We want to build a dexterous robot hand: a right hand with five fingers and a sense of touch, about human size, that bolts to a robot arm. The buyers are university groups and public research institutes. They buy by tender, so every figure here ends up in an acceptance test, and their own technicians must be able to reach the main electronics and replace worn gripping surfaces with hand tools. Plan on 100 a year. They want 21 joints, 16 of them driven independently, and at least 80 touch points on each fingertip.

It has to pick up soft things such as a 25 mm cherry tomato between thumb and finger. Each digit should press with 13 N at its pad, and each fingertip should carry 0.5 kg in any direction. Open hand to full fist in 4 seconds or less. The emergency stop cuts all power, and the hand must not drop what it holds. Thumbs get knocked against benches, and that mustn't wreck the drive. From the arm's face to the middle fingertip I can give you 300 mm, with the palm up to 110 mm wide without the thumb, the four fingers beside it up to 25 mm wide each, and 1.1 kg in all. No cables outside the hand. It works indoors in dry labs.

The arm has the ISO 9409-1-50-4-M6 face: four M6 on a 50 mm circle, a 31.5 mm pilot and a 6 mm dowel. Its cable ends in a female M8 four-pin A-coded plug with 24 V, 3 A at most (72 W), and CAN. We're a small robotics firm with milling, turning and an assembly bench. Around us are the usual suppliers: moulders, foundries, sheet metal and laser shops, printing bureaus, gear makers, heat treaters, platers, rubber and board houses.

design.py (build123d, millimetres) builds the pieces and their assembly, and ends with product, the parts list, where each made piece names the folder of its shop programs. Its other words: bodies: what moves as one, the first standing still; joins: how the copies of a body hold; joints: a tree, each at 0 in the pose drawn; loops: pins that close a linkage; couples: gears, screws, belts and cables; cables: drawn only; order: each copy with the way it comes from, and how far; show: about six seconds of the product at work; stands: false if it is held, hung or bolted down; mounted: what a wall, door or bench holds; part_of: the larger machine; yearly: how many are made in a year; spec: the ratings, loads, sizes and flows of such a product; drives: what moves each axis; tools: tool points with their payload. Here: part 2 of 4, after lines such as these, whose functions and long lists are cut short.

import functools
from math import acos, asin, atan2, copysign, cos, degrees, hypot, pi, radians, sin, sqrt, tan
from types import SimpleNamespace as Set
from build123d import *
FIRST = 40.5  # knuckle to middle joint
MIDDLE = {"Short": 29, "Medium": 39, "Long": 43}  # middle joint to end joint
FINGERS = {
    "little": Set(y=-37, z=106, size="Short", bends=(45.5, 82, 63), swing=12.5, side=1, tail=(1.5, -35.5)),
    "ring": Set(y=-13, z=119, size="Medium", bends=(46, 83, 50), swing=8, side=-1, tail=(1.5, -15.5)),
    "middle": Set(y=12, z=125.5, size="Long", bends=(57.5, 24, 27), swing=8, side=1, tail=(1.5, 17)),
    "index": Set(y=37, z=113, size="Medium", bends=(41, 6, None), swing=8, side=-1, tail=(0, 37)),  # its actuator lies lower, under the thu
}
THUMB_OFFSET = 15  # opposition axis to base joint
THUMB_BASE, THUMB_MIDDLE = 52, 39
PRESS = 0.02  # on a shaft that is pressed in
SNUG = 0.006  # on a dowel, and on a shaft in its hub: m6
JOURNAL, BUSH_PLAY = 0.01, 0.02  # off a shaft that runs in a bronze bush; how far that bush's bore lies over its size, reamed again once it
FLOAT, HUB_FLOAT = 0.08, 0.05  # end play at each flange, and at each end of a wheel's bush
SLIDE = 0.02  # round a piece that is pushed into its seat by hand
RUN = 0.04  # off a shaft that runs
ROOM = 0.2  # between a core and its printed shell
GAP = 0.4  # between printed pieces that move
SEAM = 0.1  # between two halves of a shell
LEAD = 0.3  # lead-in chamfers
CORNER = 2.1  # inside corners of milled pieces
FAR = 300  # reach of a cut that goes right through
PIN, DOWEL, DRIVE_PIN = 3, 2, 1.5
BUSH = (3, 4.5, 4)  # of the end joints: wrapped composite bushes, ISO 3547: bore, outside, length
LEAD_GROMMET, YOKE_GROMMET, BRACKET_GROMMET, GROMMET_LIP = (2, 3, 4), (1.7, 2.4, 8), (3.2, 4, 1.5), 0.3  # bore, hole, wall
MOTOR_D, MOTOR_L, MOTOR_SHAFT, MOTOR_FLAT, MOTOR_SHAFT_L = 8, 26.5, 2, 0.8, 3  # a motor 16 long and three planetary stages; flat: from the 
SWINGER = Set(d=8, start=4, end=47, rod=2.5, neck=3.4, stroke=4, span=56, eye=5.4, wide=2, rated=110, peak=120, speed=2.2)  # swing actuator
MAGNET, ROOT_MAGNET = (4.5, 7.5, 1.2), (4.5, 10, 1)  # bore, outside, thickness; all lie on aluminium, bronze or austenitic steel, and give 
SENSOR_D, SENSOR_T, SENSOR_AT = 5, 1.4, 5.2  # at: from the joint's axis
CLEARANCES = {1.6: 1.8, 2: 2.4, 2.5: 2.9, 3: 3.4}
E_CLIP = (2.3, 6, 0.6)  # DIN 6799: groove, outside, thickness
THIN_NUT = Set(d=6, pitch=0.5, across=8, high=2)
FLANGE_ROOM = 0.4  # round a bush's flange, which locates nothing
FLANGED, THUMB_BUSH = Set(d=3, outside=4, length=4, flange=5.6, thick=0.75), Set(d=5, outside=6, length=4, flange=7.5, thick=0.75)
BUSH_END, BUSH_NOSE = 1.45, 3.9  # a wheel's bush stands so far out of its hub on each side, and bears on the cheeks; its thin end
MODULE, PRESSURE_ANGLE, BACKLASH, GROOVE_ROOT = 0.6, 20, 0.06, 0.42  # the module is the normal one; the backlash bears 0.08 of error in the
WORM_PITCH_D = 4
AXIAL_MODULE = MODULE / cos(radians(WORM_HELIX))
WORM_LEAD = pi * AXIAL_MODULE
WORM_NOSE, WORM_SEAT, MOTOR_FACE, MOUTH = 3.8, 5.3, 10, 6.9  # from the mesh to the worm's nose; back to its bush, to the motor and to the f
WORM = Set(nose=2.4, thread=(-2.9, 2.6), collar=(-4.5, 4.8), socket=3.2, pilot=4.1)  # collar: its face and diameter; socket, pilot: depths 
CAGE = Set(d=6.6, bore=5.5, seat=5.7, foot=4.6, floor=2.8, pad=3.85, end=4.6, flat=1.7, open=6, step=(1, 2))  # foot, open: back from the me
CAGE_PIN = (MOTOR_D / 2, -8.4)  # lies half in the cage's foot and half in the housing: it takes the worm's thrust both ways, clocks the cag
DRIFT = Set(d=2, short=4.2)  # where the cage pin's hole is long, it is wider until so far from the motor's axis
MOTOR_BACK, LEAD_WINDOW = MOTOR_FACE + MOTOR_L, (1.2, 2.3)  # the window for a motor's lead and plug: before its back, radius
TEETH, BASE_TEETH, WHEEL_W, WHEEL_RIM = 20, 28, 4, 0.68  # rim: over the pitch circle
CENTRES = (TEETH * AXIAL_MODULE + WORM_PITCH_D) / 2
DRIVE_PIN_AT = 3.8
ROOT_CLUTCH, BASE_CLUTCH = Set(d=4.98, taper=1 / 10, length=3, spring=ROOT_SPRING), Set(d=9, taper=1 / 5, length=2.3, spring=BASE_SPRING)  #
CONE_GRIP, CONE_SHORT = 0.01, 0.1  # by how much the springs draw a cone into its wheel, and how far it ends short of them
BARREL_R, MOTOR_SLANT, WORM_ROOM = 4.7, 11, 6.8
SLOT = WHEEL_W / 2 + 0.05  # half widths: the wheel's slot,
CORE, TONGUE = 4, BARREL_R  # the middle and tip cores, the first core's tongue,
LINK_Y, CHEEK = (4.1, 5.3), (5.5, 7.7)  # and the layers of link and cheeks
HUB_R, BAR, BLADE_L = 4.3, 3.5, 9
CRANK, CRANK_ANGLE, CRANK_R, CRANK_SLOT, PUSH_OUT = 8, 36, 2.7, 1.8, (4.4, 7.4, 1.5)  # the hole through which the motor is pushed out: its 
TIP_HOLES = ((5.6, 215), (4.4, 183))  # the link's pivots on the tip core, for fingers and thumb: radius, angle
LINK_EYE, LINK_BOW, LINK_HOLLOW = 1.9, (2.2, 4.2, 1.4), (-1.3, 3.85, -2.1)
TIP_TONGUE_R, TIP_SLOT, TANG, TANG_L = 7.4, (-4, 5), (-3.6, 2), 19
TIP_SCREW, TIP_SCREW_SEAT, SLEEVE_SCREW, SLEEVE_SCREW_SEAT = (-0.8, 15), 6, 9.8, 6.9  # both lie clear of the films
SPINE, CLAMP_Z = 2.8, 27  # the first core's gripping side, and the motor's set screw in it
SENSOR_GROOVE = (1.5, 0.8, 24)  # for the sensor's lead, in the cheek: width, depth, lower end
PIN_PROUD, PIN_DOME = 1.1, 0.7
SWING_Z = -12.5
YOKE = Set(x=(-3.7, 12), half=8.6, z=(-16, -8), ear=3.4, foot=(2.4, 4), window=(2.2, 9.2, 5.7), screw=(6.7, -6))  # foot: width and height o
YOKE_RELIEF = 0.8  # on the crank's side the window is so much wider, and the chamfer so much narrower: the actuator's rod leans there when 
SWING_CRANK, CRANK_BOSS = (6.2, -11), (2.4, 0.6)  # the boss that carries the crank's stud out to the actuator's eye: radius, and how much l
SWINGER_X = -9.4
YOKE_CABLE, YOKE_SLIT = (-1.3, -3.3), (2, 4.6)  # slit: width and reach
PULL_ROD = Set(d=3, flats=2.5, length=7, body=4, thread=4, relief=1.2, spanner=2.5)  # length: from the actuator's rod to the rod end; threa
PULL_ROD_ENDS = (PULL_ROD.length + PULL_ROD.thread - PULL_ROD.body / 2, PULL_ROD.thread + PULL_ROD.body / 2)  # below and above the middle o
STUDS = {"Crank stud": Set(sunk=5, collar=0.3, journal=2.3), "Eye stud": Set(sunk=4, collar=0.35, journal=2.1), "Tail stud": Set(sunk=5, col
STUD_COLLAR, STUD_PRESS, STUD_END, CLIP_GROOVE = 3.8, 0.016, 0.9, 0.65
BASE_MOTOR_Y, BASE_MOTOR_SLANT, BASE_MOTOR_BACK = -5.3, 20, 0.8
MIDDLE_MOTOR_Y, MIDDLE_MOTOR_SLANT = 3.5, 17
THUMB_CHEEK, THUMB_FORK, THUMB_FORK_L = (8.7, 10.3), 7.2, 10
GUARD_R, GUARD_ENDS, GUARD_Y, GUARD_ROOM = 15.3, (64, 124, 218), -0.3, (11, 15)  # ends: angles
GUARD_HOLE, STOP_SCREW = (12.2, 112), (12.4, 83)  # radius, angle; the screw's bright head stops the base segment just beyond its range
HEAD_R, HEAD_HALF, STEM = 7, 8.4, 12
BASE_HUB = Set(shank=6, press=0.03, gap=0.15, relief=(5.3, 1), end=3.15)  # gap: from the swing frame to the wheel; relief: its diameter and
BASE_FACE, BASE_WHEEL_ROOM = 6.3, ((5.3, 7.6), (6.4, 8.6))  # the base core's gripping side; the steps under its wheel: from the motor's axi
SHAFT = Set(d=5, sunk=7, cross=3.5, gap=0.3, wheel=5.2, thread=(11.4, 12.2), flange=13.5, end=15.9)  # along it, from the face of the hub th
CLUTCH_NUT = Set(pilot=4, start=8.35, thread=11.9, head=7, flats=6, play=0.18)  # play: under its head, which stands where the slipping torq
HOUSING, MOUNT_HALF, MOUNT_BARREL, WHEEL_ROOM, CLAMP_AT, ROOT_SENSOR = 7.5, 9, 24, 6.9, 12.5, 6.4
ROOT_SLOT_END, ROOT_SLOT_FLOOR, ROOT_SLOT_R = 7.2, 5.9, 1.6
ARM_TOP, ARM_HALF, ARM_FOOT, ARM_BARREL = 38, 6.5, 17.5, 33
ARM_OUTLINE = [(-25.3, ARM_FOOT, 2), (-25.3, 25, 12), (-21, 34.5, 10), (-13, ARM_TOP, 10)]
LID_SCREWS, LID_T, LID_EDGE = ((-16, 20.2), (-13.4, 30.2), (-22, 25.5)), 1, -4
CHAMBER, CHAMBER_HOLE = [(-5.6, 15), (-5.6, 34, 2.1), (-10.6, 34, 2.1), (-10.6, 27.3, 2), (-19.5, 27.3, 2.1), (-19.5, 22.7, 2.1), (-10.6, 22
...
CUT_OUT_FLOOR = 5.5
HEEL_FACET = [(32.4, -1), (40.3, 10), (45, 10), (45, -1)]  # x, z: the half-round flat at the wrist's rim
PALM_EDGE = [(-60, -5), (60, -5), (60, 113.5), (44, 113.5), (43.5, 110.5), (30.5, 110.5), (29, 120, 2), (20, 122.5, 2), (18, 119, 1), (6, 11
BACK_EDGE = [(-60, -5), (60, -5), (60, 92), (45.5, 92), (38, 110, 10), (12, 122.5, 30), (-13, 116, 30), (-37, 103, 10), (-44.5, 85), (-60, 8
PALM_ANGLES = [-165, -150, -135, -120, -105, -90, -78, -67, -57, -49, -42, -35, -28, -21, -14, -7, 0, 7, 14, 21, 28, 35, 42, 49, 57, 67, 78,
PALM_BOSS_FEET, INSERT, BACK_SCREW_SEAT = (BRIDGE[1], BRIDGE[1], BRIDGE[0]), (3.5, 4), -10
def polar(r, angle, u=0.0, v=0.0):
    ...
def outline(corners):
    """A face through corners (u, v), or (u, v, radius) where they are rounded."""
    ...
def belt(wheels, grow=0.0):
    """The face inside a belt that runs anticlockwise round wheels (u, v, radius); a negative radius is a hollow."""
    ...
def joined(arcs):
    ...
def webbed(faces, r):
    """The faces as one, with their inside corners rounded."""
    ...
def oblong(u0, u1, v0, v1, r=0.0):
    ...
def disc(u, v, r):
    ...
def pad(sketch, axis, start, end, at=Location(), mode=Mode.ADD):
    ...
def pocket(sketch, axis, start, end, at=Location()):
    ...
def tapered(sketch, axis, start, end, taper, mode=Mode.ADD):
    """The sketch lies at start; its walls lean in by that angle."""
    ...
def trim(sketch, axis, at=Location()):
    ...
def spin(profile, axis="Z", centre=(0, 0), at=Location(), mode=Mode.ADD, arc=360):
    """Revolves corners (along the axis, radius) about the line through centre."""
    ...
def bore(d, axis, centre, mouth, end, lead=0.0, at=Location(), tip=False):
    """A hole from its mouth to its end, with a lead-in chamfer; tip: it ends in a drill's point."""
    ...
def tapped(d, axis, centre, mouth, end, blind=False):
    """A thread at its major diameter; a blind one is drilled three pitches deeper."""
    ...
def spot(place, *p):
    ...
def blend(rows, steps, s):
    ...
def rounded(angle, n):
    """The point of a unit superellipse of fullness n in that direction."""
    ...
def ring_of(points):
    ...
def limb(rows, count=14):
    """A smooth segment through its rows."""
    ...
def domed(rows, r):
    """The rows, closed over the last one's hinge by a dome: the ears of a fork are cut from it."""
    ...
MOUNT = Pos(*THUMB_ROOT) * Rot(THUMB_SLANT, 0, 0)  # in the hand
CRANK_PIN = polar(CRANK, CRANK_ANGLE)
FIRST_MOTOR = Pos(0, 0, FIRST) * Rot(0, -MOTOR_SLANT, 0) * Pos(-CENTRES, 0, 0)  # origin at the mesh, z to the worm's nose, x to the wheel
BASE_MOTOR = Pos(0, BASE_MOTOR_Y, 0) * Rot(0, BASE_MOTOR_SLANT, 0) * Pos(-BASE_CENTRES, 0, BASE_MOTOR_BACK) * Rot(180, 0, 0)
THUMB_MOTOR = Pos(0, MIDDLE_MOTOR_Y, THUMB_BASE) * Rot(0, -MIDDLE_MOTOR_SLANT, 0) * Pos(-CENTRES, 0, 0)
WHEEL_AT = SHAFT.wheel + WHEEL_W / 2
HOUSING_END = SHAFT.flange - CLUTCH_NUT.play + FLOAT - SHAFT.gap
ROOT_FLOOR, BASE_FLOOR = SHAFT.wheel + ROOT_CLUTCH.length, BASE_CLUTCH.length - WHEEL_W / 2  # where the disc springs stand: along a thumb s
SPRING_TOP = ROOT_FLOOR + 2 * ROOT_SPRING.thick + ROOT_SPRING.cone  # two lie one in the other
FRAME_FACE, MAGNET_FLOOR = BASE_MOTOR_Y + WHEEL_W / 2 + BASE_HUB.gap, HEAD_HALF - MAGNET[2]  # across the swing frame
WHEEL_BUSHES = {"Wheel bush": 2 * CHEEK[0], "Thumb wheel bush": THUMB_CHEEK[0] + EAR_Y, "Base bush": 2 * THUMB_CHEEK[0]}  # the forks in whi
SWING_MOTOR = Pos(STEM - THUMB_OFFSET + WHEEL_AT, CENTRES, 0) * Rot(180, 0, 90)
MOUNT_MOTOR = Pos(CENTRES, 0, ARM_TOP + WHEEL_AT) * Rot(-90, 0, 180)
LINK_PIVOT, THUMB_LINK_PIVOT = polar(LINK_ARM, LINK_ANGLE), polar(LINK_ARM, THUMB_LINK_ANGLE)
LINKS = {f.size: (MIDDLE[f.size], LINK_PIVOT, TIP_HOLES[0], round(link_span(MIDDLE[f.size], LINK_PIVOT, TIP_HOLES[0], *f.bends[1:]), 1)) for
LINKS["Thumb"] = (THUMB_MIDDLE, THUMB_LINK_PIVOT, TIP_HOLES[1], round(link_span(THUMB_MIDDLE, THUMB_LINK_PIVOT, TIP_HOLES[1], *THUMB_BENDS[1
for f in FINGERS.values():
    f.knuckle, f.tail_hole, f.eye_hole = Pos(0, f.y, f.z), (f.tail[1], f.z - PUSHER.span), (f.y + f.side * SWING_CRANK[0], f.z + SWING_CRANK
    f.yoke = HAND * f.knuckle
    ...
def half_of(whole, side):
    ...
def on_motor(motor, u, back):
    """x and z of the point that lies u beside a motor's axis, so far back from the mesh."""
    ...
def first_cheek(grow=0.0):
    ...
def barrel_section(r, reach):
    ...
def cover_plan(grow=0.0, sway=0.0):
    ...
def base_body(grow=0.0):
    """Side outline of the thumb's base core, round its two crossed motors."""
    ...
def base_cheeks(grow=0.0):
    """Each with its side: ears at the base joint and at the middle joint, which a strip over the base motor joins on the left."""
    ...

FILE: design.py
@functools.cache
def base_shells():
    with BuildPart() as shell:
        pad(outline(BASE_OUTLINE), "Y", PANEL_STEP - BASE_HALF, BASE_HALF - PANEL_STEP)
        for side in (-1, 1):  # raised side panels, which fade into the body at their ends
            tapered(outline(BASE_PANEL), "Y", side * (BASE_HALF - 1.5 * PANEL_STEP), side * BASE_HALF, PANEL_RAMP)
        add(limb(BASE_ROWS), mode=Mode.INTERSECT)
        trim(outline(BASE_OUTLINE), "Y")
        for side in (-1, 1):
            tapered(outline(BASE_NOTCH), "Y", side * BASE_NOTCH_RIM, side * (BASE_HALF + 1), -45, Mode.SUBTRACT)
        # forks for the middle segment and for the swing frame
        pocket(outline([(-20, 44.5), (-11, 44.5), (-11, 42), (4, 33), polar(20.6, -66, 0, THUMB_BASE), (*polar(21.8, -47, 0, THUMB_BASE), 18), polar(20.6, -28, 0, THUMB_BASE), (25, 70), (-20, 70)]), "Y", -THUMB_TONGUE - GAP, THUMB_TONGUE + GAP)
        pocket(belt([(0, 0, GUARD_R + 0.6), (9, 16, 6)]), "Y", -THUMB_CHEEK[0], THUMB_CHEEK[0])
        # room for the core
        pocket(base_body(ROOM), "Y", -THUMB_CHEEK[0], THUMB_CHEEK[0])
        for cheek, side in base_cheeks(ROOM):
            pocket(cheek, "Y", -side, side * (THUMB_CHEEK[1] + ROOM))
        pocket(disc(0, THUMB_BASE, 8), "Y", -THUMB_CHEEK[0], THUMB_CHEEK[0])
        for motor, seam in ((BASE_MOTOR, BASE_MOTOR_Y), (THUMB_MOTOR, -MIDDLE_MOTOR_Y)):
            for d, end in ((MOTOR_D, -CAGE.foot), (CAGE.d, CAGE.end)):
                pocket(belt([(0, 0, d / 2 + ROOM), (0, seam, d / 2 + ROOM)]), "Z", -MOUTH, end + ROOM, motor)
        # room for the digit boards, and ways for the leads to them
        pocket(outline([(5, 17), (BASE_FACE + DIGIT.room, 17), (BASE_FACE + DIGIT.room, 36), (5.8, 48), (3, 47)]), "Y", -THUMB_CHEEK[0], THUMB_CHEEK[0])
        for z, end, across in ((SENSOR_AT, 22, (20, 22.6)), (THUMB_BASE - SENSOR_AT, 32, (31.4, 34))):
            pocket(oblong(-0.6, 1.6, *sorted((z, end))), "Y", 0, THUMB_CHEEK[1] + 0.9)
            pocket(oblong(-0.6, 7.4, *across), "Y", 0, THUMB_CHEEK[1] + ROOM)
        for z in (0, THUMB_BASE):
            bore(PIN + 0.3, "Y", (0, z), -FAR, FAR)
    return shell.part


def make_thumb_base_shell(side):
    with BuildPart() as shell:
        add(half_of(base_shells(), side))
        bore(CLEARANCES[2], "Y", BASE_SCREWS[side], 0, side * FAR)
        bore(6, "Y", BASE_SCREWS[side], side * (BASE_HALF + 0.1), side * BASE_SCREW_SEAT, 0.9)
    return shell.part


def thumb_blade(grow=0.0):
    """Side outline of the thumb's middle core: its blade is cranked, so that the tip can lean back."""
    return belt([(0, 0, HUB_R), (BAR + 3, THUMB_MIDDLE - 19, -3), (3.5, THUMB_MIDDLE - 10, 2.5), (0, THUMB_MIDDLE, BAR), (-3, THUMB_MIDDLE - 8.3, -2.4), (1.5 - BAR, THUMB_MIDDLE - 14, 1.5)], grow)


@functools.cache
def thumb_middle_shells():
    with BuildPart() as shell:
        add(limb(domed(THUMB_MIDDLE_ROWS, THUMB_EAR), 18))
        # tongue and knuckle guard, which slide into the base segment
        for side in (-1, 1):
            pocket(outline(THUMB_SCOOP), "Y", side * THUMB_TONGUE, side * FAR)
            tapered(outline(THUMB_SCOOP), "Y", side * SCOOP_RIM, side * (THUMB_HALF + 1), -40, Mode.SUBTRACT)
            pocket(disc(0, 0, 11.6), "Y", side * (EAR_Y - 0.3), side * FAR)
        pocket(outline([(-20, -9), (25, -9), (25, 1.8), (11.5, 0.8), (10, 6), (4, 7.6), (-7.4, 7.6), (-7.4, 3.4), (-20, 3.4)]), "Y", -FAR, FAR)
        pocket(outline(THUMB_FLAT), "Y", -FAR, FAR)
        pocket(oblong(14, 25, 0, 4.6), "Y", -4.2, 4.2)  # window in the guard
        # fork for the tip
        pocket(oblong(-20, 20, THUMB_MIDDLE - 9.6, FAR), "Y", -EAR_Y, EAR_Y)
        pocket(oblong(10.8, 20, THUMB_MIDDLE - 10, FAR), "Y", -FAR, FAR)
        # room for the core, the link and the harness
        pocket(thumb_blade(ROOM), "Y", -CORE - ROOM, CORE)
        pocket(oblong(-5.6, 5, 0, THUMB_FORK_L + GAP), "Y", 0, THUMB_FORK + ROOM)
        pocket(oblong(-6.6, 6.4, 0, THUMB_MIDDLE - 5), "Y", -EAR_Y - 0.1, ROOM - CORE)
        pocket(oblong(-5, -2.5, 0, THUMB_MIDDLE - 5), "Y", 2, EAR_Y + 0.1)
        bore(PIN + 0.3, "Y", (0, THUMB_MIDDLE), -FAR, FAR)
    return shell.part


def make_thumb_middle_shell(side):
    with BuildPart() as shell:
        add(half_of(thumb_middle_shells(), side))
        if side > 0:
            bore(CLEARANCES[2], "Y", MIDDLE_SCREWS[1], 0, FAR)
            bore(6.2, "Y", MIDDLE_SCREWS[1], THUMB_HALF + 0.7, MIDDLE_SCREW_SEAT, 0.8)
            bore(1.7, "Y", MIDDLE_SCREWS[-1], 0, 7.5)  # pilot for the other half's screw
        else:
            bore(2.5, "Y", MIDDLE_SCREWS[-1], 1, -FAR)  # screw and its recess
            bore(4.6, "Y", MIDDLE_SCREWS[-1], -20, -THUMB_TAPPING_SEAT)
    return shell.part


# ================================================================ skin of the palm
def palm_points(row):
    z, y0, y1, back, mid, *face = row
    stations = [(y0 - 1, face[0]), *zip(PALM_STATIONS, face), (y1 + 1, face[-1])]
    stations = [s for k, s in enumerate(stations) if k in (0, len(stations) - 1) or y0 < s[0] < y1]
    steps, points = [b[0] - a[0] for a, b in zip(stations, stations[1:])], []
    for angle in PALM_ANGLES:
        u, v = rounded(angle, PALM_FULL[2 if abs(angle) > 90 else angle > 0])
        y = (y0 + y1 + v * (y1 - y0)) / 2
        points.append(Vector(mid + u * (blend(stations, steps, y - y0 + 1)[1] - mid if u > 0 else mid - back), y, z))
    return points


@functools.cache
def palm_body(wall=0.0):
    """The palm's outside, or what lies one wall inside it."""
    rows = [(*r[:5], *r[5]) for r in PALM_ROWS]
    grid = [palm_points(blend(rows, [b[0] - a[0] for a, b in zip(rows, rows[1:])], k * (rows[-1][0] - rows[0][0]) / 15)) for k in range(16)]
    rings = []
    for k, ring in enumerate(grid):
        below, above, points = grid[max(k - 1, 0)], grid[min(k + 1, len(grid) - 1)], []
        for j, p in enumerate(ring):
            normal = (ring[(j + 1) % len(ring)] - ring[j - 1]).cross(above[j] - below[j]).normalized()
            points.append(p - Vector(normal.X, normal.Y, 0) * (wall / (1 - normal.Z ** 2)) + Vector(0, 0, wall * ((k == len(grid) - 1) - (k == 0)) / 10))
        rings.append(ring_of(points))
    return Solid.make_loft(rings)


@functools.cache
def palm_room():
    with BuildPart() as room:
        add(palm_body(PALM_WALL))
        pocket(oblong(-FAR, FAR, -FAR, FAR), "Z", -5, PALM_ROWS[0][0] + PALM_WALL)
    return room.part


def seam_side(side):
    """All that lies before (1) or behind (-1) the seam."""
    line = [(x + side * SEAM, z + side * SEAM * (1 if z < 30 else -1)) for x, z in PALM_SEAM]
    return outline([*line, (side * FAR, line[-1][1]), (side * FAR, line[0][1])])


def knuckle_rooms():
    """Cuts the room in which each knuckle cover swings."""
    for f in FINGERS.values():
        drop = HALF * sin(radians(f.swing)) + GAP
        with BuildPart(mode=Mode.PRIVATE) as room:
            pad(cover_plan(GAP, drop * 0.75), "Z", -25, 30, f.knuckle)
            trim(outline([(-20, COVER_FOOT[1][1] - drop), *((x, z - drop) for x, z, *_ in COVER_FOOT[1:]), (20, 40), (-20, 40)]), "Y", f.knuckle)
        add(room.part, mode=Mode.SUBTRACT, clean=False)
        pocket(disc(0, SWING_Z, LUG_R + GAP), "X", BRIDGE[0] - GAP, YOKE.x[1] + FLANGED.length + GAP, f.knuckle)


def make_palm_shell():
    with BuildPart() as room:
        add(palm_room())
        # solid webs between the fingers, the rim over the thumb's cut-out, and bosses for the screws
        pocket(outline([(-60, 99), (-30, 99), (-21, 108), (-5, 113), (4, 116), (20, 116), (29, 106), (60, 106), (60, 140), (-60, 140)]), "X", 8, 60)
        pocket(outline([(60, 8), (27, 8), (25, 38), (10, 44.5), (4, 44.5), (4, 60), (60, 60)]), "Z", CUT_OUT[-1][1] - 1, CUT_OUT[-1][1] + 7)
        for centre, foot in zip(PALM_SCREWS, PALM_BOSS_FEET):
            pocket(disc(*centre, 3.3), "X", foot, 60)
    with BuildPart() as shell:
        add(palm_body())
        trim(seam_side(1), "Y")
        with BuildPart(mode=Mode.PRIVATE) as lip:  # the lip that locates it in the back shell
            add(palm_body(PALM_WALL / 2 + SEAM))
            trim(palm_lip(), "Y")
            trim(oblong(-60, 0, -FAR, FAR), "X")
        add(lip.part, clean=False)
        add(room.part, mode=Mode.SUBTRACT, clean=False)
        with BuildPart(mode=Mode.PRIVATE) as opening:
            pad(outline(CUT_OUT), "X", -5, 60)
            pocket(outline(CUT_OUT_SIDE), "Y", 43, FAR)
        add(opening.part, mode=Mode.SUBTRACT, clean=False)
        trim(outline(PALM_EDGE), "X")
        pocket(outline(HEEL_FACET), "Y", -FAR, FAR)
        knuckle_rooms()
        for f in FINGERS.values():  # room for each first segment at full bend
            pocket(outline([(-5, -1), (7, -2.2), (17, 1), (23, -5), (40, -5), (40, 30), (-5, 30)]), "Y", -HALF - GAP, HALF + GAP, f.knuckle)
        for f in (FINGERS["little"], FINGERS["index"]):  # and for the outer two, half bent and swung inwards
            swung = f.knuckle * Pos(0, 0, SWING_Z) * Rot(copysign(f.swing, f.y), 0, 0) * Pos(0, 0, -SWING_Z) * Rot(0, f.bends[0], 0)
            pocket(outline([(-12, 6), (FIRST_NOTCH[0][0] + GAP, 6), (FIRST_NOTCH[0][0] + GAP, 14), (7, 21), (-12, 21)]), "Y", -HALF - GAP, HALF + GAP, swung)
        pocket(oblong(-5, 11.5, 99, 140), "Y", -FAR, FAR)
        bore(MOTOR_D + 2 * GAP, "Z", (0, 0), 6 - MOTOR_BACK, -MOTOR_BACK - 1, at=MOUNT * MOUNT_MOTOR)  # room for the opposition motor's back
        bore(WRIST.d + GAP, "Z", (WRIST.x, 0), -5, WRIST.h)
        for centre, foot in zip(PALM_SCREWS, PALM_BOSS_FEET):
            bore(INSERT[0], "X", centre, foot - 1, foot + INSERT[1] + 2)
    return shell.part


def palm_lip(grow=0.0):
    return outline([(9.5 + grow, 43 - grow), (7 - grow, 43 - grow), (-1 - grow, 82 + grow), (2.5 + grow, 82 + grow)])


def make_back_shell():
    with BuildPart() as room:
        add(palm_room())
        for centre in BACK_SCREWS:  # bosses for the screws
            pocket(disc(*centre, 3.5), "X", -60, PLATE[0])
    with BuildPart() as shell:
        add(palm_body())
        trim(seam_side(-1), "Y")
        with BuildPart(mode=Mode.PRIVATE) as rebate:  # for the palm shell's lip
            add(palm_body(PALM_WALL / 2 - SEAM))
            trim(palm_lip(ROOM), "Y")
            trim(oblong(-60, 0, -FAR, FAR), "X")
        add(rebate.part, mode=Mode.SUBTRACT, clean=False)
        add(room.part, mode=Mode.SUBTRACT, clean=False)
        pocket(outline(CUT_OUT), "X", CUT_OUT_FLOOR, 60)
        trim(outline(BACK_EDGE), "X")
        knuckle_rooms()
        pocket(oblong(-SWINGER.d / 2 - 0.4, 0, -3, 3), "Z", 15, SWINGER.end + 1, Pos(SWINGER_X, *FINGERS["little"].eye_hole))  # room for the outermost actuator
        bore(WRIST.d + GAP, "Z", (WRIST.x, 0), -5, WRIST.h)
        for centre in BACK_SCREWS:
            bore(CLEARANCES[2.5], "X", centre, -60, PLATE[0] + 1)
            bore(5, "X", centre, -60, BACK_SCREW_SEAT)
    return shell.part


# ================================================================ worm drives
def flatted(d, flat):
    """The section of a shaft with one flat, that far from its axis."""
    half = sqrt(d * d / 4 - flat * flat)
    return joined([(Vector(flat, half), Vector(-d / 2, 0), Vector(flat, -half))])


def make_worm():
    """Its collar takes the thrust of a grip to the bush's end, the end of its nose the thrust of opening; the motor's flatted shaft only turns it."""
    top, root, journal, nose = WORM_PITCH_D / 2 + MODULE, WORM_PITCH_D / 2 - 1.25 * MODULE, (FLANGED.d - JOURNAL) / 2, (WORM.nose - RUN) / 2
    (low, high), (face, collar), back = WORM.thread, WORM.collar, 0.1 - MOTOR_FACE
    mouth = GROOVE_ROOT / 2 + (top + 0.1 - root) * tan(radians(PRESSURE_ANGLE))
    with BuildPart() as worm:
        spin([(WORM_NOSE, 0), (WORM_NOSE, nose - 0.15), (WORM_NOSE - 0.15, nose), (high, nose), (high, top), (low, top), (low, root - 0.05), (face, root - 0.05), (face, collar / 2),
              (-WORM_SEAT, collar / 2), (-WORM_SEAT, journal), (LEAD - MOTOR_FACE, journal), (back, journal - 0.1), (back, 0)])
        bore(2 * MOTOR_FLAT - 0.1, "Z", (0, 0), back, WORM.pilot - MOTOR_FACE, tip=True)
        pocket(flatted(MOTOR_SHAFT, MOTOR_FLAT), "Z", back, WORM.socket - MOTOR_FACE)
        section = Plane.XZ.location * outline([(root, -GROOVE_ROOT / 2), (top + 0.1, -mouth), (top + 0.1, mouth), (root, GROOVE_ROOT / 2)])
        groove = sweep(section, Edge.make_helix(WORM_LEAD, WORM_LEAD, root), is_frenet=True, mode=Mode.PRIVATE)
        for turn in range(-2, 2):
            add(Pos(0, 0, turn * WORM_LEAD) * groove, mode=Mode.SUBTRACT, clean=False)
    return worm.part


def make_worm_cage():
    """Carries the worm at both ends and holds its grease; the flat opens it to the wheel."""
    foot, seat, r, inside, nose = MOTOR_D / 2, CAGE.seat / 2, CAGE.d / 2, CAGE.bore / 2, WORM.nose / 2
    with BuildPart() as cage:
        spin([(-MOTOR_FACE, seat), (-MOTOR_FACE, foot), (-CAGE.foot, foot), (-CAGE.foot, r), (CAGE.end - LEAD, r), (CAGE.end, r - LEAD), (CAGE.end, 0),
              (CAGE.pad, 0), (CAGE.pad, nose), (CAGE.floor, nose), (CAGE.floor, inside), (-WORM_SEAT, inside), (-WORM_SEAT, seat)])
        pocket(oblong(CAGE.flat, MOTOR_D, -MOTOR_D, MOTOR_D), "Z", -CAGE.open, CAGE.end)
        pocket(oblong(CAGE.step[0], MOTOR_D, -MOTOR_D, MOTOR_D), "Z", CAGE.step[1], CAGE.end)  # clears the larger wheel
        bore(DRIVE_PIN, "Y", CAGE_PIN, -MOTOR_D, MOTOR_D)
    return cage.part


def make_worm_bush():
    """It is pressed into the cage behind the worm."""
    inside, outside, length = (FLANGED.d + BUSH_PLAY) / 2, (CAGE.seat + PRESS) / 2, MOTOR_FACE - WORM_SEAT
    return turned_part([(0, inside), (0, outside), (length, outside), (length, inside)])


def tooth_gap(teeth):
    """What a hob of the worm's own form cuts out of a wheel about z, on its +x side."""
    pitch_r, slope = teeth * AXIAL_MODULE / 2, tan(radians(PRESSURE_ANGLE))
    centres, hob = pitch_r + WORM_PITCH_D / 2, WORM_PITCH_D / 2 + 1.2 * MODULE
    half = (WORM_LEAD - GROOVE_ROOT + BACKLASH) / 2 - 1.25 * MODULE * slope

    def flank(r, z, root, side):
        """The farthest that the hob's thread reaches to that side as it rolls past."""
        reached = []
        for k in range(-30, 31):
            y = k / 30 * sqrt(r * r - root * root)
            x = centres - sqrt(r * r - y * y)
            thread = side * (half - (hypot(x, z) - WORM_PITCH_D / 2) * slope) + WORM_LEAD * atan2(z, x) / (2 * pi)
            reached.append(side * (asin(y / r) - (y - thread) / pitch_r))
        return Vector(*polar(r, degrees(side * max(reached))), z)

    sections = []
    for k in range(-5, 6):
        z = k / 5 * (WHEEL_W / 2 + 0.05)
        root = centres - sqrt(hob * hob - z * z)
        radii = [root + share * (pitch_r + WHEEL_RIM + 0.15 - root) for share in (0, 0.08, 0.2, 0.35, 0.5, 0.75, 1)]
        left, right = ([flank(r, z, root, side) for r in radii] for side in (-1, 1))
        sections.append(Wire([Edge.make_spline(left), Edge.make_line(left[-1], right[-1]), Edge.make_spline(right[::-1]), Edge.make_line(right[0], left[0])]))
    return Solid.make_loft(sections)


@functools.cache
def throated_wheel(teeth):
    """Right-handed, with a tooth on +x in its middle plane. The shop's hobber cuts no throat, so the wheels come finished from a gear maker."""
    pitch_r, half = teeth * AXIAL_MODULE / 2, WHEEL_W / 2
    rim, gap = pitch_r + WHEEL_RIM, tooth_gap(teeth)
    with BuildPart() as wheel:
        spin([(-half, 0), (-half, rim - LEAD), (LEAD - half, rim), (half - LEAD, rim), (half, rim - LEAD), (half, 0)])
        Torus(pitch_r + WORM_PITCH_D / 2, WORM_PITCH_D / 2 - MODULE, mode=Mode.SUBTRACT)
        add([Rot(0, 0, (k + 0.5) * 360 / teeth) * gap for k in range(teeth)], mode=Mode.SUBTRACT, clean=False)
    return wheel.part


def make_worm_wheel():
    with BuildPart() as wheel:
        add(throated_wheel(TEETH), clean=False)
        bore(FLANGED.outside, "Z", (0, 0), WHEEL_W / 2, -WHEEL_W, LEAD)
        bore(DRIVE_PIN, "Z", (0, DRIVE_PIN_AT), WHEEL_W, -WHEEL_W)
    return wheel.part


def cone_r(clutch, depth):
    """So far in from the wheel's face."""
    return (clutch.d - clutch.taper * depth) / 2


def make_clutch_wheel(teeth, clutch):
    """Its cone narrows towards the recess for the disc springs."""
    half, floor, recess = WHEEL_W / 2, clutch.length - WHEEL_W / 2, (clutch.spring.d + ROOM) / 2
    with BuildPart() as wheel:
        add(throated_wheel(teeth), clean=False)
        spin([(-half, 0), (-half, cone_r(clutch, 0)), (floor, cone_r(clutch, clutch.length)), (floor, recess), (half, recess), (half, 0)], mode=Mode.SUBTRACT)
    return wheel.part


def make_base_hub():
    """Its shank is pressed into the swing frame; the base wheel sits on its cone, and a thin nut on its thread. z = 0 is the wheel's middle."""
    shank, inside, grip, thread = (BASE_HUB.shank + BASE_HUB.press) / 2, FLANGED.outside / 2, CONE_GRIP / 2, THIN_NUT.d / 2
    start, shoulder, end, cone, (relief, wide) = BASE_MOTOR_Y - MAGNET_FLOOR, BASE_MOTOR_Y - FRAME_FACE, BASE_HUB.end, BASE_FLOOR - CONE_SHORT, BASE_HUB.relief
    with BuildPart() as hub:
        spin([(start, inside), (start, shank - LEAD), (start + LEAD, shank), (shoulder, shank), (shoulder, cone_r(BASE_CLUTCH, -BASE_HUB.gap) + grip), (cone, cone_r(BASE_CLUTCH, BASE_CLUTCH.length - CONE_SHORT) + grip),
              (cone, relief / 2), (cone + wide, relief / 2), (cone + wide, thread), (end - LEAD, thread), (end, thread - LEAD), (end, inside)])
    return hub.part


def make_flanged_bush(bush):
    """The flange's face lies on z = 0."""
    inside, outside = (bush.d + BUSH_PLAY) / 2, (bush.outside + PRESS) / 2
    return turned_part([(0, inside), (0, bush.flange / 2), (bush.thick, bush.flange / 2), (bush.thick, outside), (bush.length - 0.15, outside), (bush.length, outside - 0.15), (bush.length, inside)])


def make_wheel_bush(name):
    """It spans its joint's fork, and takes the wheel's thrust to either cheek. The magnet sits on its collar, which begins at z = 0."""
    inside, outside, collar, length = (FLANGED.d + BUSH_PLAY) / 2, (FLANGED.outside + PRESS) / 2, (MAGNET[0] - RUN) / 2, WHEEL_BUSHES[name] - 2 * HUB_FLOAT
    return turned_part([(0, inside), (0, collar), (BUSH_END, collar), (BUSH_END, outside), (length - BUSH_END - LEAD, outside), (length - BUSH_END, BUSH_NOSE / 2), (length, BUSH_NOSE / 2), (length, inside)])


def bush_seat(bush, axis, centre, mouth, end, gap):
    """A flanged bush's bore from mouth to end. Its flange is sunk until it is just clear of the face that lies a gap before the mouth."""
    floor = mouth + copysign(recess_depth(bush, gap), end - mouth)
    bore(bush.flange + FLANGE_ROOM, axis, centre, mouth, floor)
    bore(bush.outside, axis, centre, floor, end, LEAD)


def recess_depth(bush, gap):
    return bush.thick + FLOAT - gap


def cage_pin_hole(motor):
    bore(DRIVE_PIN, "Y", CAGE_PIN, -FAR, FAR, at=motor)


def drift_hole(motor):
    bore(DRIFT.d, "Y", CAGE_PIN, -FAR, -DRIFT.short, at=motor)


def lead_window(motor, side):
    """Beside the motor's back, on that side of its axis."""
    return disc(*on_motor(motor, side * MOTOR_D / 2, MOTOR_BACK - LEAD_WINDOW[0]), LEAD_WINDOW[1])


def motor_bore(motor):
    """From the worm's end: the motor stands on the floor, and the worm's cage on the motor, in a saddle that is open only to the wheel."""
    bore(MOTOR_D + 1, "Z", (0, 0), CAGE.end, -CAGE.foot, at=motor)
    bore(MOTOR_D + SLIDE, "Z", (0, 0), -CAGE.foot, -MOTOR_BACK, LEAD, motor)
    cage_pin_hole(motor)


# ================================================================ pins, rods and links
def make_pin(half, land, fit):
    """A hinge pin along z with domed ends; it is pressed in from land to its upper end."""
    end, tight, slim = half + PIN_PROUD, (PIN + PRESS) / 2, (PIN + fit) / 2
    with BuildPart() as pin:
        spin([(-end, 0), (-end, slim, PIN_DOME), (land, slim), (land + LEAD, tight), (end, tight, PIN_DOME), (end, 0)])
    return pin.part


def make_small_pin(length, eye):
    """A link or a rod end runs on its lower end; its upper end is pressed in."""
    tight, slim = (DOWEL + PRESS) / 2, (DOWEL - RUN) / 2
    with BuildPart() as pin:
        spin([(0, 0), (0, slim - 0.15), (0.15, slim), (eye, slim), (eye + 0.1, tight), (length - 0.15, tight), (length, tight - 0.15), (length, 0)])
    return pin.part

def link_outline(size):
    """Bowed round the hinge pin at each end."""
    span = LINKS[size][3]
    return belt([(0, 0, LINK_EYE), LINK_BOW, (3.4, span - 4, -2), (0, span, LINK_EYE), LINK_HOLLOW])


def make_link(size):
    with BuildPart() as link:
        pad(link_outline(size), "Z", 0, LINK_Y[1] - LINK_Y[0])
        for v in (0, LINKS[size][3]):
            bore(DOWEL, "Z", (0, v), -1, 2)
    return link.part


def make_pull_rod():
    """M2 at both ends. The rod end is tightened on its shoulder and turned square to the crank; a nut then locks the long thread in the actuator."""
    r, half = PULL_ROD.d / 2, PULL_ROD.body / 2
    lower, upper = ([(half - LEAD, r), (half, r - LEAD), (half, 0.75), (half + PULL_ROD.relief, 0.75), (half + PULL_ROD.relief, 1), (end - LEAD, 1), (end, 1 - LEAD), (end, 0)] for end in PULL_ROD_ENDS)
    with BuildPart() as rod:
        spin([*((-z, r) for z, r in reversed(lower)), *upper])
        for side in (-1, 1):
            pocket(oblong(-r, r, -PULL_ROD.spanner / 2, PULL_ROD.spanner / 2), "X", side * PULL_ROD.flats / 2, side * PULL_ROD.d)
    return rod.part


def make_stud(name):
    """Its collar stands on z = 0; an eye runs on its journal, behind an E-clip."""
    stud = STUDS[name]
    tight, slim, clip = (PIN + STUD_PRESS) / 2, (PIN - RUN) / 2, stud.collar + stud.journal
    groove, end = clip + CLIP_GROOVE, clip + CLIP_GROOVE + STUD_END
    with BuildPart() as part:
        spin([(-stud.sunk, 0), (-stud.sunk, tight - LEAD), (LEAD - stud.sunk, tight), (0, tight), (0, STUD_COLLAR / 2), (stud.collar, STUD_COLLAR / 2), (stud.collar, slim),
              (clip, slim), (clip, E_CLIP[0] / 2), (groove, E_CLIP[0] / 2), (groove, slim), (end - LEAD, slim), (end, slim - LEAD), (end, 0)])
    return part.part


def make_thumb_shaft():
    """Its wheel sits on the cone, and the clutch nut on its tail and its M3 thread."""
    snug, big, tail, (relief, thread), cone = (SHAFT.d + SNUG) / 2, (SHAFT.d - JOURNAL) / 2, (PIN - SLIDE) / 2, SHAFT.thread, ROOT_FLOOR - CONE_SHORT
    with BuildPart() as shaft:
        spin([(-SHAFT.sunk, 0), (-SHAFT.sunk, snug - LEAD), (LEAD - SHAFT.sunk, snug), (-LEAD, snug), (0, big), (SHAFT.wheel, big), (cone, big - (cone - SHAFT.wheel) * ROOT_CLUTCH.taper / 2), (cone, tail),
              (relief, tail), (relief, E_CLIP[0] / 2), (thread, E_CLIP[0] / 2), (thread, PIN / 2), (SHAFT.end - LEAD, PIN / 2), (SHAFT.end, PIN / 2 - LEAD), (SHAFT.end, 0)])
        bore(DRIVE_PIN, "Y", (0, -SHAFT.cross), -SHAFT.d, SHAFT.d)
    return shaft.part


def make_clutch_nut():
    """It guides and presses the disc springs, runs in the tail bush, keeps the shaft in with its head, and carries the magnet. It is set to the slipping torque."""
    pilot, journal, head, seat = CLUTCH_NUT.pilot / 2, (SHAFT.d - JOURNAL) / 2, CLUTCH_NUT.head / 2, (ROOT_MAGNET[0] - RUN) / 2
    shoulder, top = SPRING_TOP, SHAFT.end - ROOT_MAGNET[2]
    with BuildPart() as nut:
        spin([(CLUTCH_NUT.start, PIN / 2), (CLUTCH_NUT.start, pilot), (shoulder, pilot), (shoulder, journal - 0.15), (shoulder + 0.15, journal), (SHAFT.flange, journal), (SHAFT.flange, head), (top, head), (top, seat), (SHAFT.end, seat), (SHAFT.end, PIN / 2)])
        for side in (-1, 1):
            pocket(oblong(-head, head, SHAFT.flange, top), "X", side * CLUTCH_NUT.flats / 2, side * CLUTCH_NUT.head)
    return nut.part


# ================================================================ cores of the fingers
def make_yoke(crank):
    """crank: the side of the swing crank."""
    (x0, x1), (z0, z1), (w0, w1, wide), (boss, longer) = YOKE.x, YOKE.z, YOKE.window, CRANK_BOSS
    stud = (crank * SWING_CRANK[0], SWING_CRANK[1])
    with BuildPart() as yoke:
        pad(outline([(x0, -YOKE.half), (x1, -YOKE.half, YOKE.ear), (x1, YOKE.half, YOKE.ear), (x0, YOKE.half)]), "Z", z0, z1)
        for side in (-1, 1):
            foot = YOKE.foot[0] - YOKE_RELIEF * (side == crank)
            pocket(outline([(side * (YOKE.half - foot), z0), (side * YOKE.half, z0), (side * YOKE.half, z0 + YOKE.foot[1])]), "X", x0, x1)
            pad(outline([(-YOKE.ear, z1), (YOKE.ear, z1), (YOKE.ear, YOKE.ear, YOKE.ear), (-YOKE.ear, YOKE.ear, YOKE.ear)]), "Y", side * (TONGUE + ROOM), side * YOKE.half)
        pad(belt([(stud[0], stud[1] - longer, boss), (stud[0], stud[1] + longer, boss)]), "X", PLATE[0], x0)
        bore(PIN, "X", stud, PLATE[0], PLATE[0] + STUDS["Crank stud"].sunk + 0.6, LEAD, tip=True)
        tapped(2, "X", (-crank * YOKE.screw[0], YOKE.screw[1]), -YOKE.ear, YOKE.ear)
        pocket(oblong(w0, w1, *sorted((-crank * wide, crank * (wide + YOKE_RELIEF))), CORNER), "Z", z0, z1)  # for the pull rod
        bore(YOKE_GROMMET[1], "Z", YOKE_CABLE, z1, z0)
        pocket(Pos(*YOKE_CABLE) * oblong(0, YOKE_SLIT[1], -YOKE_SLIT[0] / 2, YOKE_SLIT[0] / 2), "Z", z0, z1)  # the harness's plug goes through the window, its lead through this slit
        bore(PIN - JOURNAL - PRESS, "X", (0, SWING_Z), -FAR, FAR)
        bore(PIN, "Y", (0, 0), YOKE.half, -FAR, LEAD)
    return yoke.part


def make_first_core():
    floor, (wide, deep, end) = on_motor(FIRST_MOTOR, 0, MOUTH), SENSOR_GROOVE
    with BuildPart() as core:
        pad(belt([(0, 0, HUB_R), (6.4, -0.2, -2.1), (*CRANK_PIN, CRANK_R), (SPINE + 4, 13.5, -4), (SPINE - 1, FIRST, 1), (*on_motor(FIRST_MOTOR, 2, 0), 1), (*on_motor(FIRST_MOTOR, -1, MOTOR_BACK - 4.5), -2)]), "Y", -TONGUE, TONGUE)
        pad(barrel_section(BARREL_R, 3), "Z", 0, -MOTOR_BACK, FIRST_MOTOR)
        pad(first_cheek(), "Y", -CHEEK[1], CHEEK[1])
        pocket(oblong(-20, 20, -CHEEK[0], CHEEK[0]), "Z", -CAGE.foot, 10, FIRST_MOTOR)
        pocket(oblong(CAGE.flat, 20, -CHEEK[0], CHEEK[0], CORNER), "Z", -MOUTH, 0, FIRST_MOTOR)
        pocket(oblong(SPINE, 20, -CHEEK[0], CHEEK[0]), "Z", 20, FAR)
        motor_bore(FIRST_MOTOR)
        pocket(lead_window(FIRST_MOTOR, -1), "Y", -FAR, FAR)
        tapped(2, "X", (0, CLAMP_Z), SPINE, floor[0] / 2)
        # knuckle: two bushes in one bore, and the crank's fork for the rod end
        for side in (-1, 1):
            bush_seat(FLANGED, "Y", (0, 0), side * TONGUE, 0, ROOM)
        pocket(belt([(0, -10, CRANK_SLOT), (0, PUSH_OUT[1], CRANK_SLOT)]), "X", SPINE + 0.2, 20)
        pocket(belt([(0, z, CRANK_SLOT) for z in PUSH_OUT[:2]]), "X", PUSH_OUT[2], 20)
        bore(DOWEL, "Y", CRANK_PIN, TONGUE, -FAR, LEAD)
        # middle joint: its pin, the link's pivot and the angle sensor with its lead
        bore(PIN, "Y", (0, FIRST), CHEEK[1], -FAR, LEAD)
        bore(DOWEL, "Y", (LINK_PIVOT[0], FIRST + LINK_PIVOT[1]), CHEEK[1], 0, LEAD)
        bore(SENSOR_D, "Y", (0, FIRST - SENSOR_AT), -CHEEK[1], -CHEEK[0])
        pocket(oblong(-wide / 2, wide / 2, end - 1, FIRST - SENSOR_AT), "Y", -CHEEK[1], deep - CHEEK[1])
    return core.part


def blade_end(length):
    """Thins a middle core to the blade that carries the end joint's bush."""
    for side in (-1, 1):
        pocket(oblong(-20, 20, length - BLADE_L, FAR), "Y", side * BUSH[2] / 2, side * FAR)
    bore(BUSH[1], "Y", (0, length), BUSH[2] / 2, -FAR, LEAD)


def make_middle_core(size):
    length = MIDDLE[size]
    with BuildPart() as core:
        pad(belt([(0, 0, HUB_R), (BAR + 4, 5.5, -4), (0, length, BAR), (-BAR - 4, 5.5, -4)]), "Y", -CORE, CORE)
        pocket(oblong(-20, 20, -20, WHEEL_ROOM), "Y", -SLOT, SLOT)
        blade_end(length)
        bore(FLANGED.outside, "Y", (0, 0), -FAR, FAR)
        bore(DRIVE_PIN, "Y", (0, DRIVE_PIN_AT), -FAR, FAR)
        tapped(1.6, "X", (0, SLEEVE_SCREW), BAR, BAR - 3.5, blind=True)
    return core.part


def make_tip_core():
    with BuildPart() as core:
        pad(disc(0, 0, TIP_TONGUE_R), "Y", -CORE, CORE)
        pad(oblong(*TANG, 0, TANG_L, 1), "Y", -CORE, CORE)
        pocket(oblong(TIP_SLOT[0], 20, -20, TIP_SLOT[1]), "Y", -SLOT, SLOT)
        bore(PIN, "Y", (0, 0), CORE, -FAR, LEAD)
        for hole, side in zip(TIP_HOLES, (1, -1)):  # the link's pivot of a finger, and of the thumb
            bore(DOWEL, "Y", polar(*hole), side * CORE, -side * FAR, LEAD)
        tapped(1.6, "Y", TIP_SCREW, -CORE, CORE)
    return core.part


# ================================================================ the thumb's root and cores
def shaft_seats(axis, face):
    """Seats of a thumb shaft's two bushes; face: where the hub that it drives lies."""
    bush_seat(THUMB_BUSH, axis, (0, 0), face + SHAFT.gap, face + WHEEL_AT, SHAFT.gap)
    bush_seat(THUMB_BUSH, axis, (0, 0), face + HOUSING_END, face + WHEEL_AT, SHAFT.gap)


def root_motor_bore(motor, mouth):
    """From the motor's end: the worm's cage stands on a shoulder, and the motor on the cage."""
    bore(MOTOR_D + SLIDE, "Z", (0, 0), -mouth, -CAGE.foot, LEAD, motor)
    bore(WORM_ROOM, "Z", (0, 0), -mouth, MOUNT_HALF, at=motor)
    cage_pin_hole(motor)


def make_thumb_mount():
    low, high, wheel, outer, inner = ARM_TOP + SHAFT.gap, ARM_TOP + HOUSING_END, ARM_TOP + WHEEL_AT, CENTRES + BARREL_R, CENTRES - BARREL_R
    with BuildPart() as mount:
        pad(outline([(-HOUSING, MOUNT_HALF), (-HOUSING, -MOUNT_HALF), (inner, -MOUNT_HALF, 3.5), (inner, -MOUNT_BARREL), (outer, -MOUNT_BARREL), (outer, MOUNT_HALF, 1)]), "Z", low, high)
        pocket(oblong(-ROOT_SLOT_END, ROOT_SLOT_END, wheel - SLOT - 0.25, wheel + SLOT + 0.25, ROOT_SLOT_R), "X", -HOUSING, WHEEL_ROOM)  # the wheel goes in from the foot
        shaft_seats("Z", ARM_TOP)
        root_motor_bore(MOUNT_MOTOR, MOUNT_BARREL)
        drift_hole(MOUNT_MOTOR)
        tapped(2, "Z", (CENTRES, -CLAMP_AT), low, wheel)
        for centre in MOUNT_SCREWS:
            tapped(2.5, "X", centre, -HOUSING, 4.7 - HOUSING, blind=True)
        bore(DOWEL, "X", MOUNT_DOWEL, -HOUSING, 3.5 - HOUSING, LEAD, tip=True)
    return mount.part


def lid_outline():
    return outline([(LID_EDGE, ARM_FOOT), (LID_EDGE, ARM_TOP), *reversed(ARM_OUTLINE)])


def make_thumb_bracket():
    face = STEM - THUMB_OFFSET
    low, high, wheel = face + SHAFT.gap, face + HOUSING_END, face + WHEEL_AT
    with BuildPart() as bracket:
        pad(outline([(low, ARM_FOOT, 3.2), (low, -ARM_HALF), (high, -ARM_HALF), (high, ARM_TOP), *reversed(ARM_OUTLINE)]), "Y", -ARM_HALF, ARM_HALF)
        pad(oblong(wheel - BARREL_R, wheel + BARREL_R, CAGE.foot - 1, ARM_BARREL), "Y", 0, CENTRES + BARREL_R)
        trim(outline([(-ARM_HALF, -ARM_HALF, ARM_HALF), (ARM_HALF, -ARM_HALF, ARM_HALF), (ARM_HALF, CAGE.foot - 1), (20, CAGE.foot - 1), (20, FAR), (-ARM_HALF, FAR)]), "X")
        trim(outline([(-30, -ARM_HALF), (high, -ARM_HALF, 3.5), (high, 20), (-30, 20)]), "Z")
        # drive of the side swing
        pocket(oblong(wheel - SLOT - 0.25, wheel + SLOT + 0.25, -20, ROOT_SLOT_END, ROOT_SLOT_R), "Y", -20, ROOT_SLOT_FLOOR)
        shaft_seats("X", face)
        root_motor_bore(SWING_MOTOR, ARM_BARREL)
        pocket(oblong(wheel - BARREL_R, FAR, 2.6, FAR, 3.2), "Z", ARM_BARREL, ARM_TOP)
        set_screw_hole((wheel, CLAMP_AT), -ARM_HALF, CENTRES)
        # socket for the opposition shaft, and the harness's chamber under the lid
        bore(SHAFT.d, "Z", (0, 0), ARM_TOP, ARM_TOP - SHAFT.sunk - 0.7, LEAD, tip=True)
        bore(DRIVE_PIN, "X", (0, ARM_TOP - SHAFT.cross), high, -5.5, tip=True)
        pocket(oblong(-30, LID_EDGE, 10, FAR), "Y", ARM_HALF - LID_T, ARM_HALF)
        pocket(outline(CHAMBER), "Y", 1.5 - ARM_HALF, ARM_HALF)
        bore(BRACKET_GROMMET[1], "Y", CHAMBER_HOLE, 0, -ARM_HALF)
        pocket(Pos(*CHAMBER_HOLE) * oblong(-LEAD_SLIT / 2, LEAD_SLIT / 2, CHAMBER[0][1] - CHAMBER_HOLE[1], 0), "Y", -ARM_HALF, 0)
        for centre in LID_SCREWS:
            tapped(2, "Y", centre, ARM_HALF, ARM_HALF - LID_T - 3.6, blind=True)
    return bracket.part


def set_screw_hole(centre, mouth, motor):
    """Across y, from the far face to the motor that lies at y = motor."""
    way = copysign(1, motor - mouth)
    bore(2.2, "Y", centre, mouth, motor - way * (MOTOR_D / 2 + 4), tip=True)
    tapped(2, "Y", centre, mouth, motor)


def make_bracket_lid():
    with BuildPart() as lid:
        pad(lid_outline(), "Z", 0, LID_T)
        for centre in LID_SCREWS:
            bore(CLEARANCES[2], "Z", centre, -1, 2)
    return lid.part


def make_swing_frame():
    with BuildPart() as frame:
        pad(belt([(0, 0, HEAD_R), (STEM - 1, -4, 1), (STEM - 1, 4, 1)]), "Y", FRAME_FACE, HEAD_HALF)
        pad(guard_outline(), "Y", GUARD_Y, HEAD_HALF)
        bore(3, "Y", polar(*GUARD_HOLE), HEAD_HALF, GUARD_Y, 0.5)
        tapped(2, "Y", polar(*STOP_SCREW), HEAD_HALF, GUARD_Y)
        # seats of the base wheel's hub and of the magnet, and the socket for the shaft
        bore(BASE_HUB.shank, "Y", (0, 0), FRAME_FACE, HEAD_HALF, LEAD)
        bore(MAGNET[1] + ROOM, "Y", (0, 0), HEAD_HALF, MAGNET_FLOOR)
        bore(SHAFT.d, "X", (0, 0), STEM, STEM - SHAFT.sunk - 0.7, LEAD, tip=True)
        bore(DRIVE_PIN, "Z", (STEM - SHAFT.cross, 0), HEAD_R, -5.5, tip=True)
    return frame.part


def guard_outline():
    """The round guard over the base joint."""
    lower, upper = ([Vector(*polar(GUARD_R, a)) for a in (start, (start + end) / 2, end)] for start, end in ((GUARD_ENDS[2], 360 - degrees(acos(STEM / GUARD_R))), GUARD_ENDS[:2]))
    return joined([lower, [Vector(STEM, 0)] * 3, [Vector(upper[0].X, 0)] * 3, upper, [Vector(0, 0)] * 3])


def make_thumb_base_core():
    with BuildPart() as core:
        pad(base_body(), "Y", -THUMB_CHEEK[0], THUMB_CHEEK[0])
        for cheek, side in base_cheeks():
            pad(cheek, "Y", -side, side * THUMB_CHEEK[1])
        # forks, deeper where the wheels and the guard swing
        for start, depth in ((-30, CAGE.foot), (CAGE.flat, MOUTH), *BASE_WHEEL_ROOM):
            pocket(oblong(start, 30, BASE_MOTOR_Y - THUMB_CHEEK[0], BASE_MOTOR_Y + THUMB_CHEEK[0], CORNER), "Z", -depth, 10, BASE_MOTOR)
        pocket(oblong(-30, 1.5, 0, 30), "Z", -CAGE.foot, 10, BASE_MOTOR)
        for start, depth in zip((-30, 6), GUARD_ROOM):
            pocket(oblong(start, 30, BASE_MOTOR_Y - THUMB_CHEEK[0], BASE_MOTOR_Y - GUARD_Y + 0.3, CORNER), "Z", -depth, 0, BASE_MOTOR)
        for start, depth in ((-30, CAGE.foot), (CAGE.flat, MOUTH)):
            pocket(oblong(start, 30, -EAR_Y - MIDDLE_MOTOR_Y, THUMB_CHEEK[0] - MIDDLE_MOTOR_Y, CORNER), "Z", -depth, 10, THUMB_MOTOR)
        for motor, y, side in ((BASE_MOTOR, BASE_MOTOR_Y, 1), (THUMB_MOTOR, MIDDLE_MOTOR_Y, -1)):
            motor_bore(motor)
            drift_hole(motor)
            set_screw_hole(on_motor(motor, 0, CLAMP_AT), side * THUMB_CHEEK[1], y)
            pocket(lead_window(motor, 1), "Y", -FAR, FAR)
        for z, side in ((0, -1), (THUMB_BASE, 1)):
            bore(PIN, "Y", (0, z), side * THUMB_CHEEK[1], -side * FAR, LEAD)
        bore(DOWEL, "Y", (THUMB_LINK_PIVOT[0], THUMB_BASE + THUMB_LINK_PIVOT[1]), -THUMB_CHEEK[1], 0, LEAD)
        for z in (SENSOR_AT, THUMB_BASE - SENSOR_AT):
            bore(SENSOR_D, "Y", (0, z), THUMB_CHEEK[1], THUMB_CHEEK[0])
        for side, centre in BASE_SCREWS.items():
            tapped(2, "Y", centre, side * THUMB_CHEEK[0], side * (THUMB_CHEEK[0] - 4.3), blind=True)
    return core.part


def make_thumb_middle_core():
    with BuildPart() as core:
        pad(thumb_blade(), "Y", -CORE, THUMB_FORK)
        pocket(oblong(-20, 20, THUMB_FORK_L, FAR), "Y", CORE, FAR)
        pocket(oblong(-20, 20, -20, WHEEL_ROOM), "Y", MIDDLE_MOTOR_Y - SLOT, MIDDLE_MOTOR_Y + SLOT)
        blade_end(THUMB_MIDDLE)
        bore(FLANGED.outside, "Y", (0, 0), -FAR, FAR)
        bore(DRIVE_PIN, "Y", (0, DRIVE_PIN_AT), -FAR, FAR)
        tapped(2, "Y", MIDDLE_SCREWS[1], CORE, -CORE)
    return core.part


# ================================================================ frame and wrist
def on_mount(centre):
    return tuple(spot(MOUNT, 0, *centre)[1:])


def frame_outline():
    corners = list(FRAME_SIDES)
    for f in reversed(FINGERS.values()):
        foot, top, r = f.z + LUG_FOOT, f.z + SWING_Z + FRAME_LUG_R, FRAME_LUG_R
        right = [(f.y + LUG_SPAN, foot, 2.5), (f.y + r, foot, 2.5)] * (f is not FINGERS["index"])
        left = [(f.y - r, foot, 2.5), (f.y - LUG_SPAN, foot, 2.5)] * (f is not FINGERS["little"])
        corners += [*right, (f.y + r, top, r), (f.y - r, top, r), *left]
    return outline(corners)


def post(low, high):
    return belt([(*low, POST_R), (*high, POST_R)])


def make_frame():
    back, front = PLATE
    foot = outline([(RIB_Y - POST_R - 1, WRIST.h), (FOOT_Y, WRIST.h), (FOOT_Y, WRIST.h + FOOT_H, 3), (RIB_Y - POST_R - 1, WRIST.h + FOOT_H, 2)])
    bosses = [belt([(y, z, BOSS_R), (y, z - 8 * (z < 30) - 0.5, BOSS_R)]) for y, z in DRIVER.screws]
    with BuildPart() as frame:
        pad(frame_outline(), "X", back, front)
        pocket(oblong(*WINDOW), "X", back, front)
        bore(LEAD_GROMMET[1], "X", LEAD_HOLE, back, front)
        pocket(Pos(*LEAD_HOLE) * oblong(-FAR, 0, -LEAD_SLIT / 2, LEAD_SLIT / 2), "X", back, front)
        # foot on the wrist adapter with its long rib, notched for the socket
        pad(foot, "X", front, BRIDGE[0])
        pad(webbed([foot, post(PALM_SCREWS[2], PALM_SCREWS[0]), bosses[2]], CORNER), "X", front, RIB_TOP)
        pocket(oblong(-8, 8, 0, 30), "X", 0.5, FAR)
        pocket(oblong(RIB_Y - 5, RIB_Y + 5, *RIB_RELIEF[:2]), "X", RIB_RELIEF[2], FAR)  # under the leads of the driver's socket
        # ribs and posts for the bridge, the thumb's mount and the driver board
        pad(belt([*((*on_mount(c), 2.6) for c in MOUNT_SCREWS), (*BRIDGE_SCREWS[1], POST_R)]), "X", front, RIB_TOP)
        for low, high in (*zip(PALM_SCREWS, POST_DOWELS), BRIDGE_SCREWS):
            pad(post(low, high), "X", front, BRIDGE[0])
        for centre, boss in zip(DRIVER.screws, bosses):
            pad(boss, "X", front, BOARD_TOP)
            tapped(2, "X", centre, BOARD_TOP, BOARD_TOP - 4.5, blind=True)
        for centre in CONTROLLER.screws:
            pad(disc(*centre, BOSS_R), "X", CONTROLLER.x, back)
            tapped(2, "X", centre, CONTROLLER.x, CONTROLLER.x + 4.5, blind=True)
        for f in FINGERS.values():
            y, z = f.eye_hole
            pocket(oblong(y - 4.3, y + 4.3, z + SWINGER.start - 0.8, z + SWINGER.end + 0.8, 1.6), "X", back, SWINGER_BED)
            bore(PIN, "X", (y, z), back, front, LEAD)
            pad(disc(*f.tail_hole, TAIL_BOSS_R), "X", front, f.tail_boss)
            bore(PIN, "X", f.tail_hole, f.tail_boss, back, LEAD)
            bush_seat(FLANGED, "X", (f.y, f.z + SWING_Z), front, back, YOKE.x[0] - front)
        for centre, level in (*zip(PALM_SCREWS, PALM_SCREW_SEATS), *((on_mount(c), MOUNT_SCREW_SEAT) for c in MOUNT_SCREWS)):
            bore(CLEARANCES[2.5], "X", centre, back, FAR)
            bore(4.8, "X", centre, back, level)
        for centre in POST_DOWELS:
            bore(PIN - PRESS, "X", centre, BRIDGE[0], BRIDGE[0] - 3.5, LEAD, tip=True)
        bore(DOWEL, "X", on_mount(MOUNT_DOWEL), RIB_TOP, RIB_TOP - 3.5, LEAD, tip=True)
        for centre in BRIDGE_SCREWS:
            tapped(2.5, "X", centre, BRIDGE[0], BRIDGE[0] - 5.6, blind=True)
        for centre in BACK_SCREWS:
            tapped(2.5, "X", centre, back, front)
        for centre in FOOT_SCREWS:
            tapped(3, "Z", centre, WRIST.h, WRIST.h + 5.8, blind=True)
        for centre in FOOT_DOWELS:
            bore(PIN - PRESS, "Z", centre, WRIST.h, WRIST.h + 4.5, LEAD, tip=True)
    return frame.part


def slot_ends(dowels):
    first, second = (Vector(*centre) for centre in dowels)
    return [tuple(first + (second - first).normalized() * side * DOWEL_SLOT.travel)[:2] for side in (-1, 1)]


def slot_outline(dowels, grow=0.0):
    return belt([(*centre, DOWEL_SLOT.wide / 2) for centre in slot_ends(dowels)], grow)


def dowel_seats(dowels, axis, mouth, end, tip=False):
    """A reamed hole that locates the piece, and a slot that clocks it."""
    bore(PIN, axis, dowels[1], mouth, end, LEAD, tip=tip)
    pocket(slot_outline(dowels), axis, mouth, end)
    tapered(slot_outline(dowels, LEAD), axis, mouth, mouth + copysign(LEAD, end - mouth), 45, Mode.SUBTRACT)


def make_bridge():
    little, ring, middle, index = ((f.y, f.z + SWING_Z, LUG_R) for f in FINGERS.values())
    with BuildPart() as bridge:
        pad(belt([(*PALM_SCREWS[0], POST_R + 0.4), (-16, 77.5, -5), (*BRIDGE_SCREWS[0], POST_R + 0.4), (14.5, 80, -6), (*POST_DOWELS[1], POST_R), index, (25, 101, -6), middle, (-1, 106, -6), ring, (-26, 95, -5), little]), "X", *BRIDGE)
        for y, z, _ in (little, ring, middle, index):
            bush_seat(FLANGED, "X", (y, z), *BRIDGE, BRIDGE[0] - YOKE.x[1])
        for centre in (*PALM_SCREWS[:2], *BRIDGE_SCREWS):
            bore(CLEARANCES[2.5], "X", centre, *BRIDGE)
        dowel_seats(POST_DOWELS, "X", *BRIDGE)
    return bridge.part


def radial(angle):
    """Halfway down the wrist's spigot: x points out at that angle."""
    return Pos(0, 0, -WRIST.reach / 2) * Rot(0, 0, angle)


def wrist_pocket():
    edge, r = WRIST_POCKET
    return Face((disc(0, 0, r) & oblong(edge, r + 1, -r, r)).face().outer_wire().offset_2d(-2 * CORNER).offset_2d(2 * CORNER))


def make_wrist_adapter():
    r, spigot, recess = WRIST.d / 2, (WRIST.spigot - RUN) / 2, WRIST.recess / 2
    with BuildPart() as adapter:
        spin([(-WRIST.reach, recess + 0.5), (-WRIST.reach, spigot - 0.5), (0.5 - WRIST.reach, spigot), (0, spigot), (0, r - 0.5), (0.5, r), (WRIST.h - 0.5, r), (WRIST.h, r - 0.5),
              (WRIST.h, recess), (WRIST.web, recess), (WRIST.web, 0), (0, 0), (0, recess), (0.5 - WRIST.reach, recess)])
        pocket(flatted(WRIST.socket, WRIST.flat), "Z", 0, WRIST.web)  # its flat clocks the socket, so that an angled plug's lead lies in the coupling's slot
        pocket(wrist_pocket(), "Z", WRIST.web, WRIST.h)
        for angle in WRIST_SCREWS:
            bore(3, "X", (0, 0), r, 0, at=radial(angle))  # M3
        bore(PIN - PRESS, "X", (0, 0), spigot, spigot - WRIST.dowel, at=radial(0), tip=True)  # for the dowel that clocks it
        for x, y in FOOT_SCREWS:
            bore(CLEARANCES[3], "Z", (x - WRIST.x, y), 0, WRIST.h)
            bore(6, "Z", (x - WRIST.x, y), -WRIST.reach, FOOT_SCREW_SEAT)
        dowel_seats([(x - WRIST.x, y) for x, y in FOOT_DOWELS], "Z", WRIST.h, WRIST.h - DOWEL_DEPTH, tip=True)
    return adapter.part
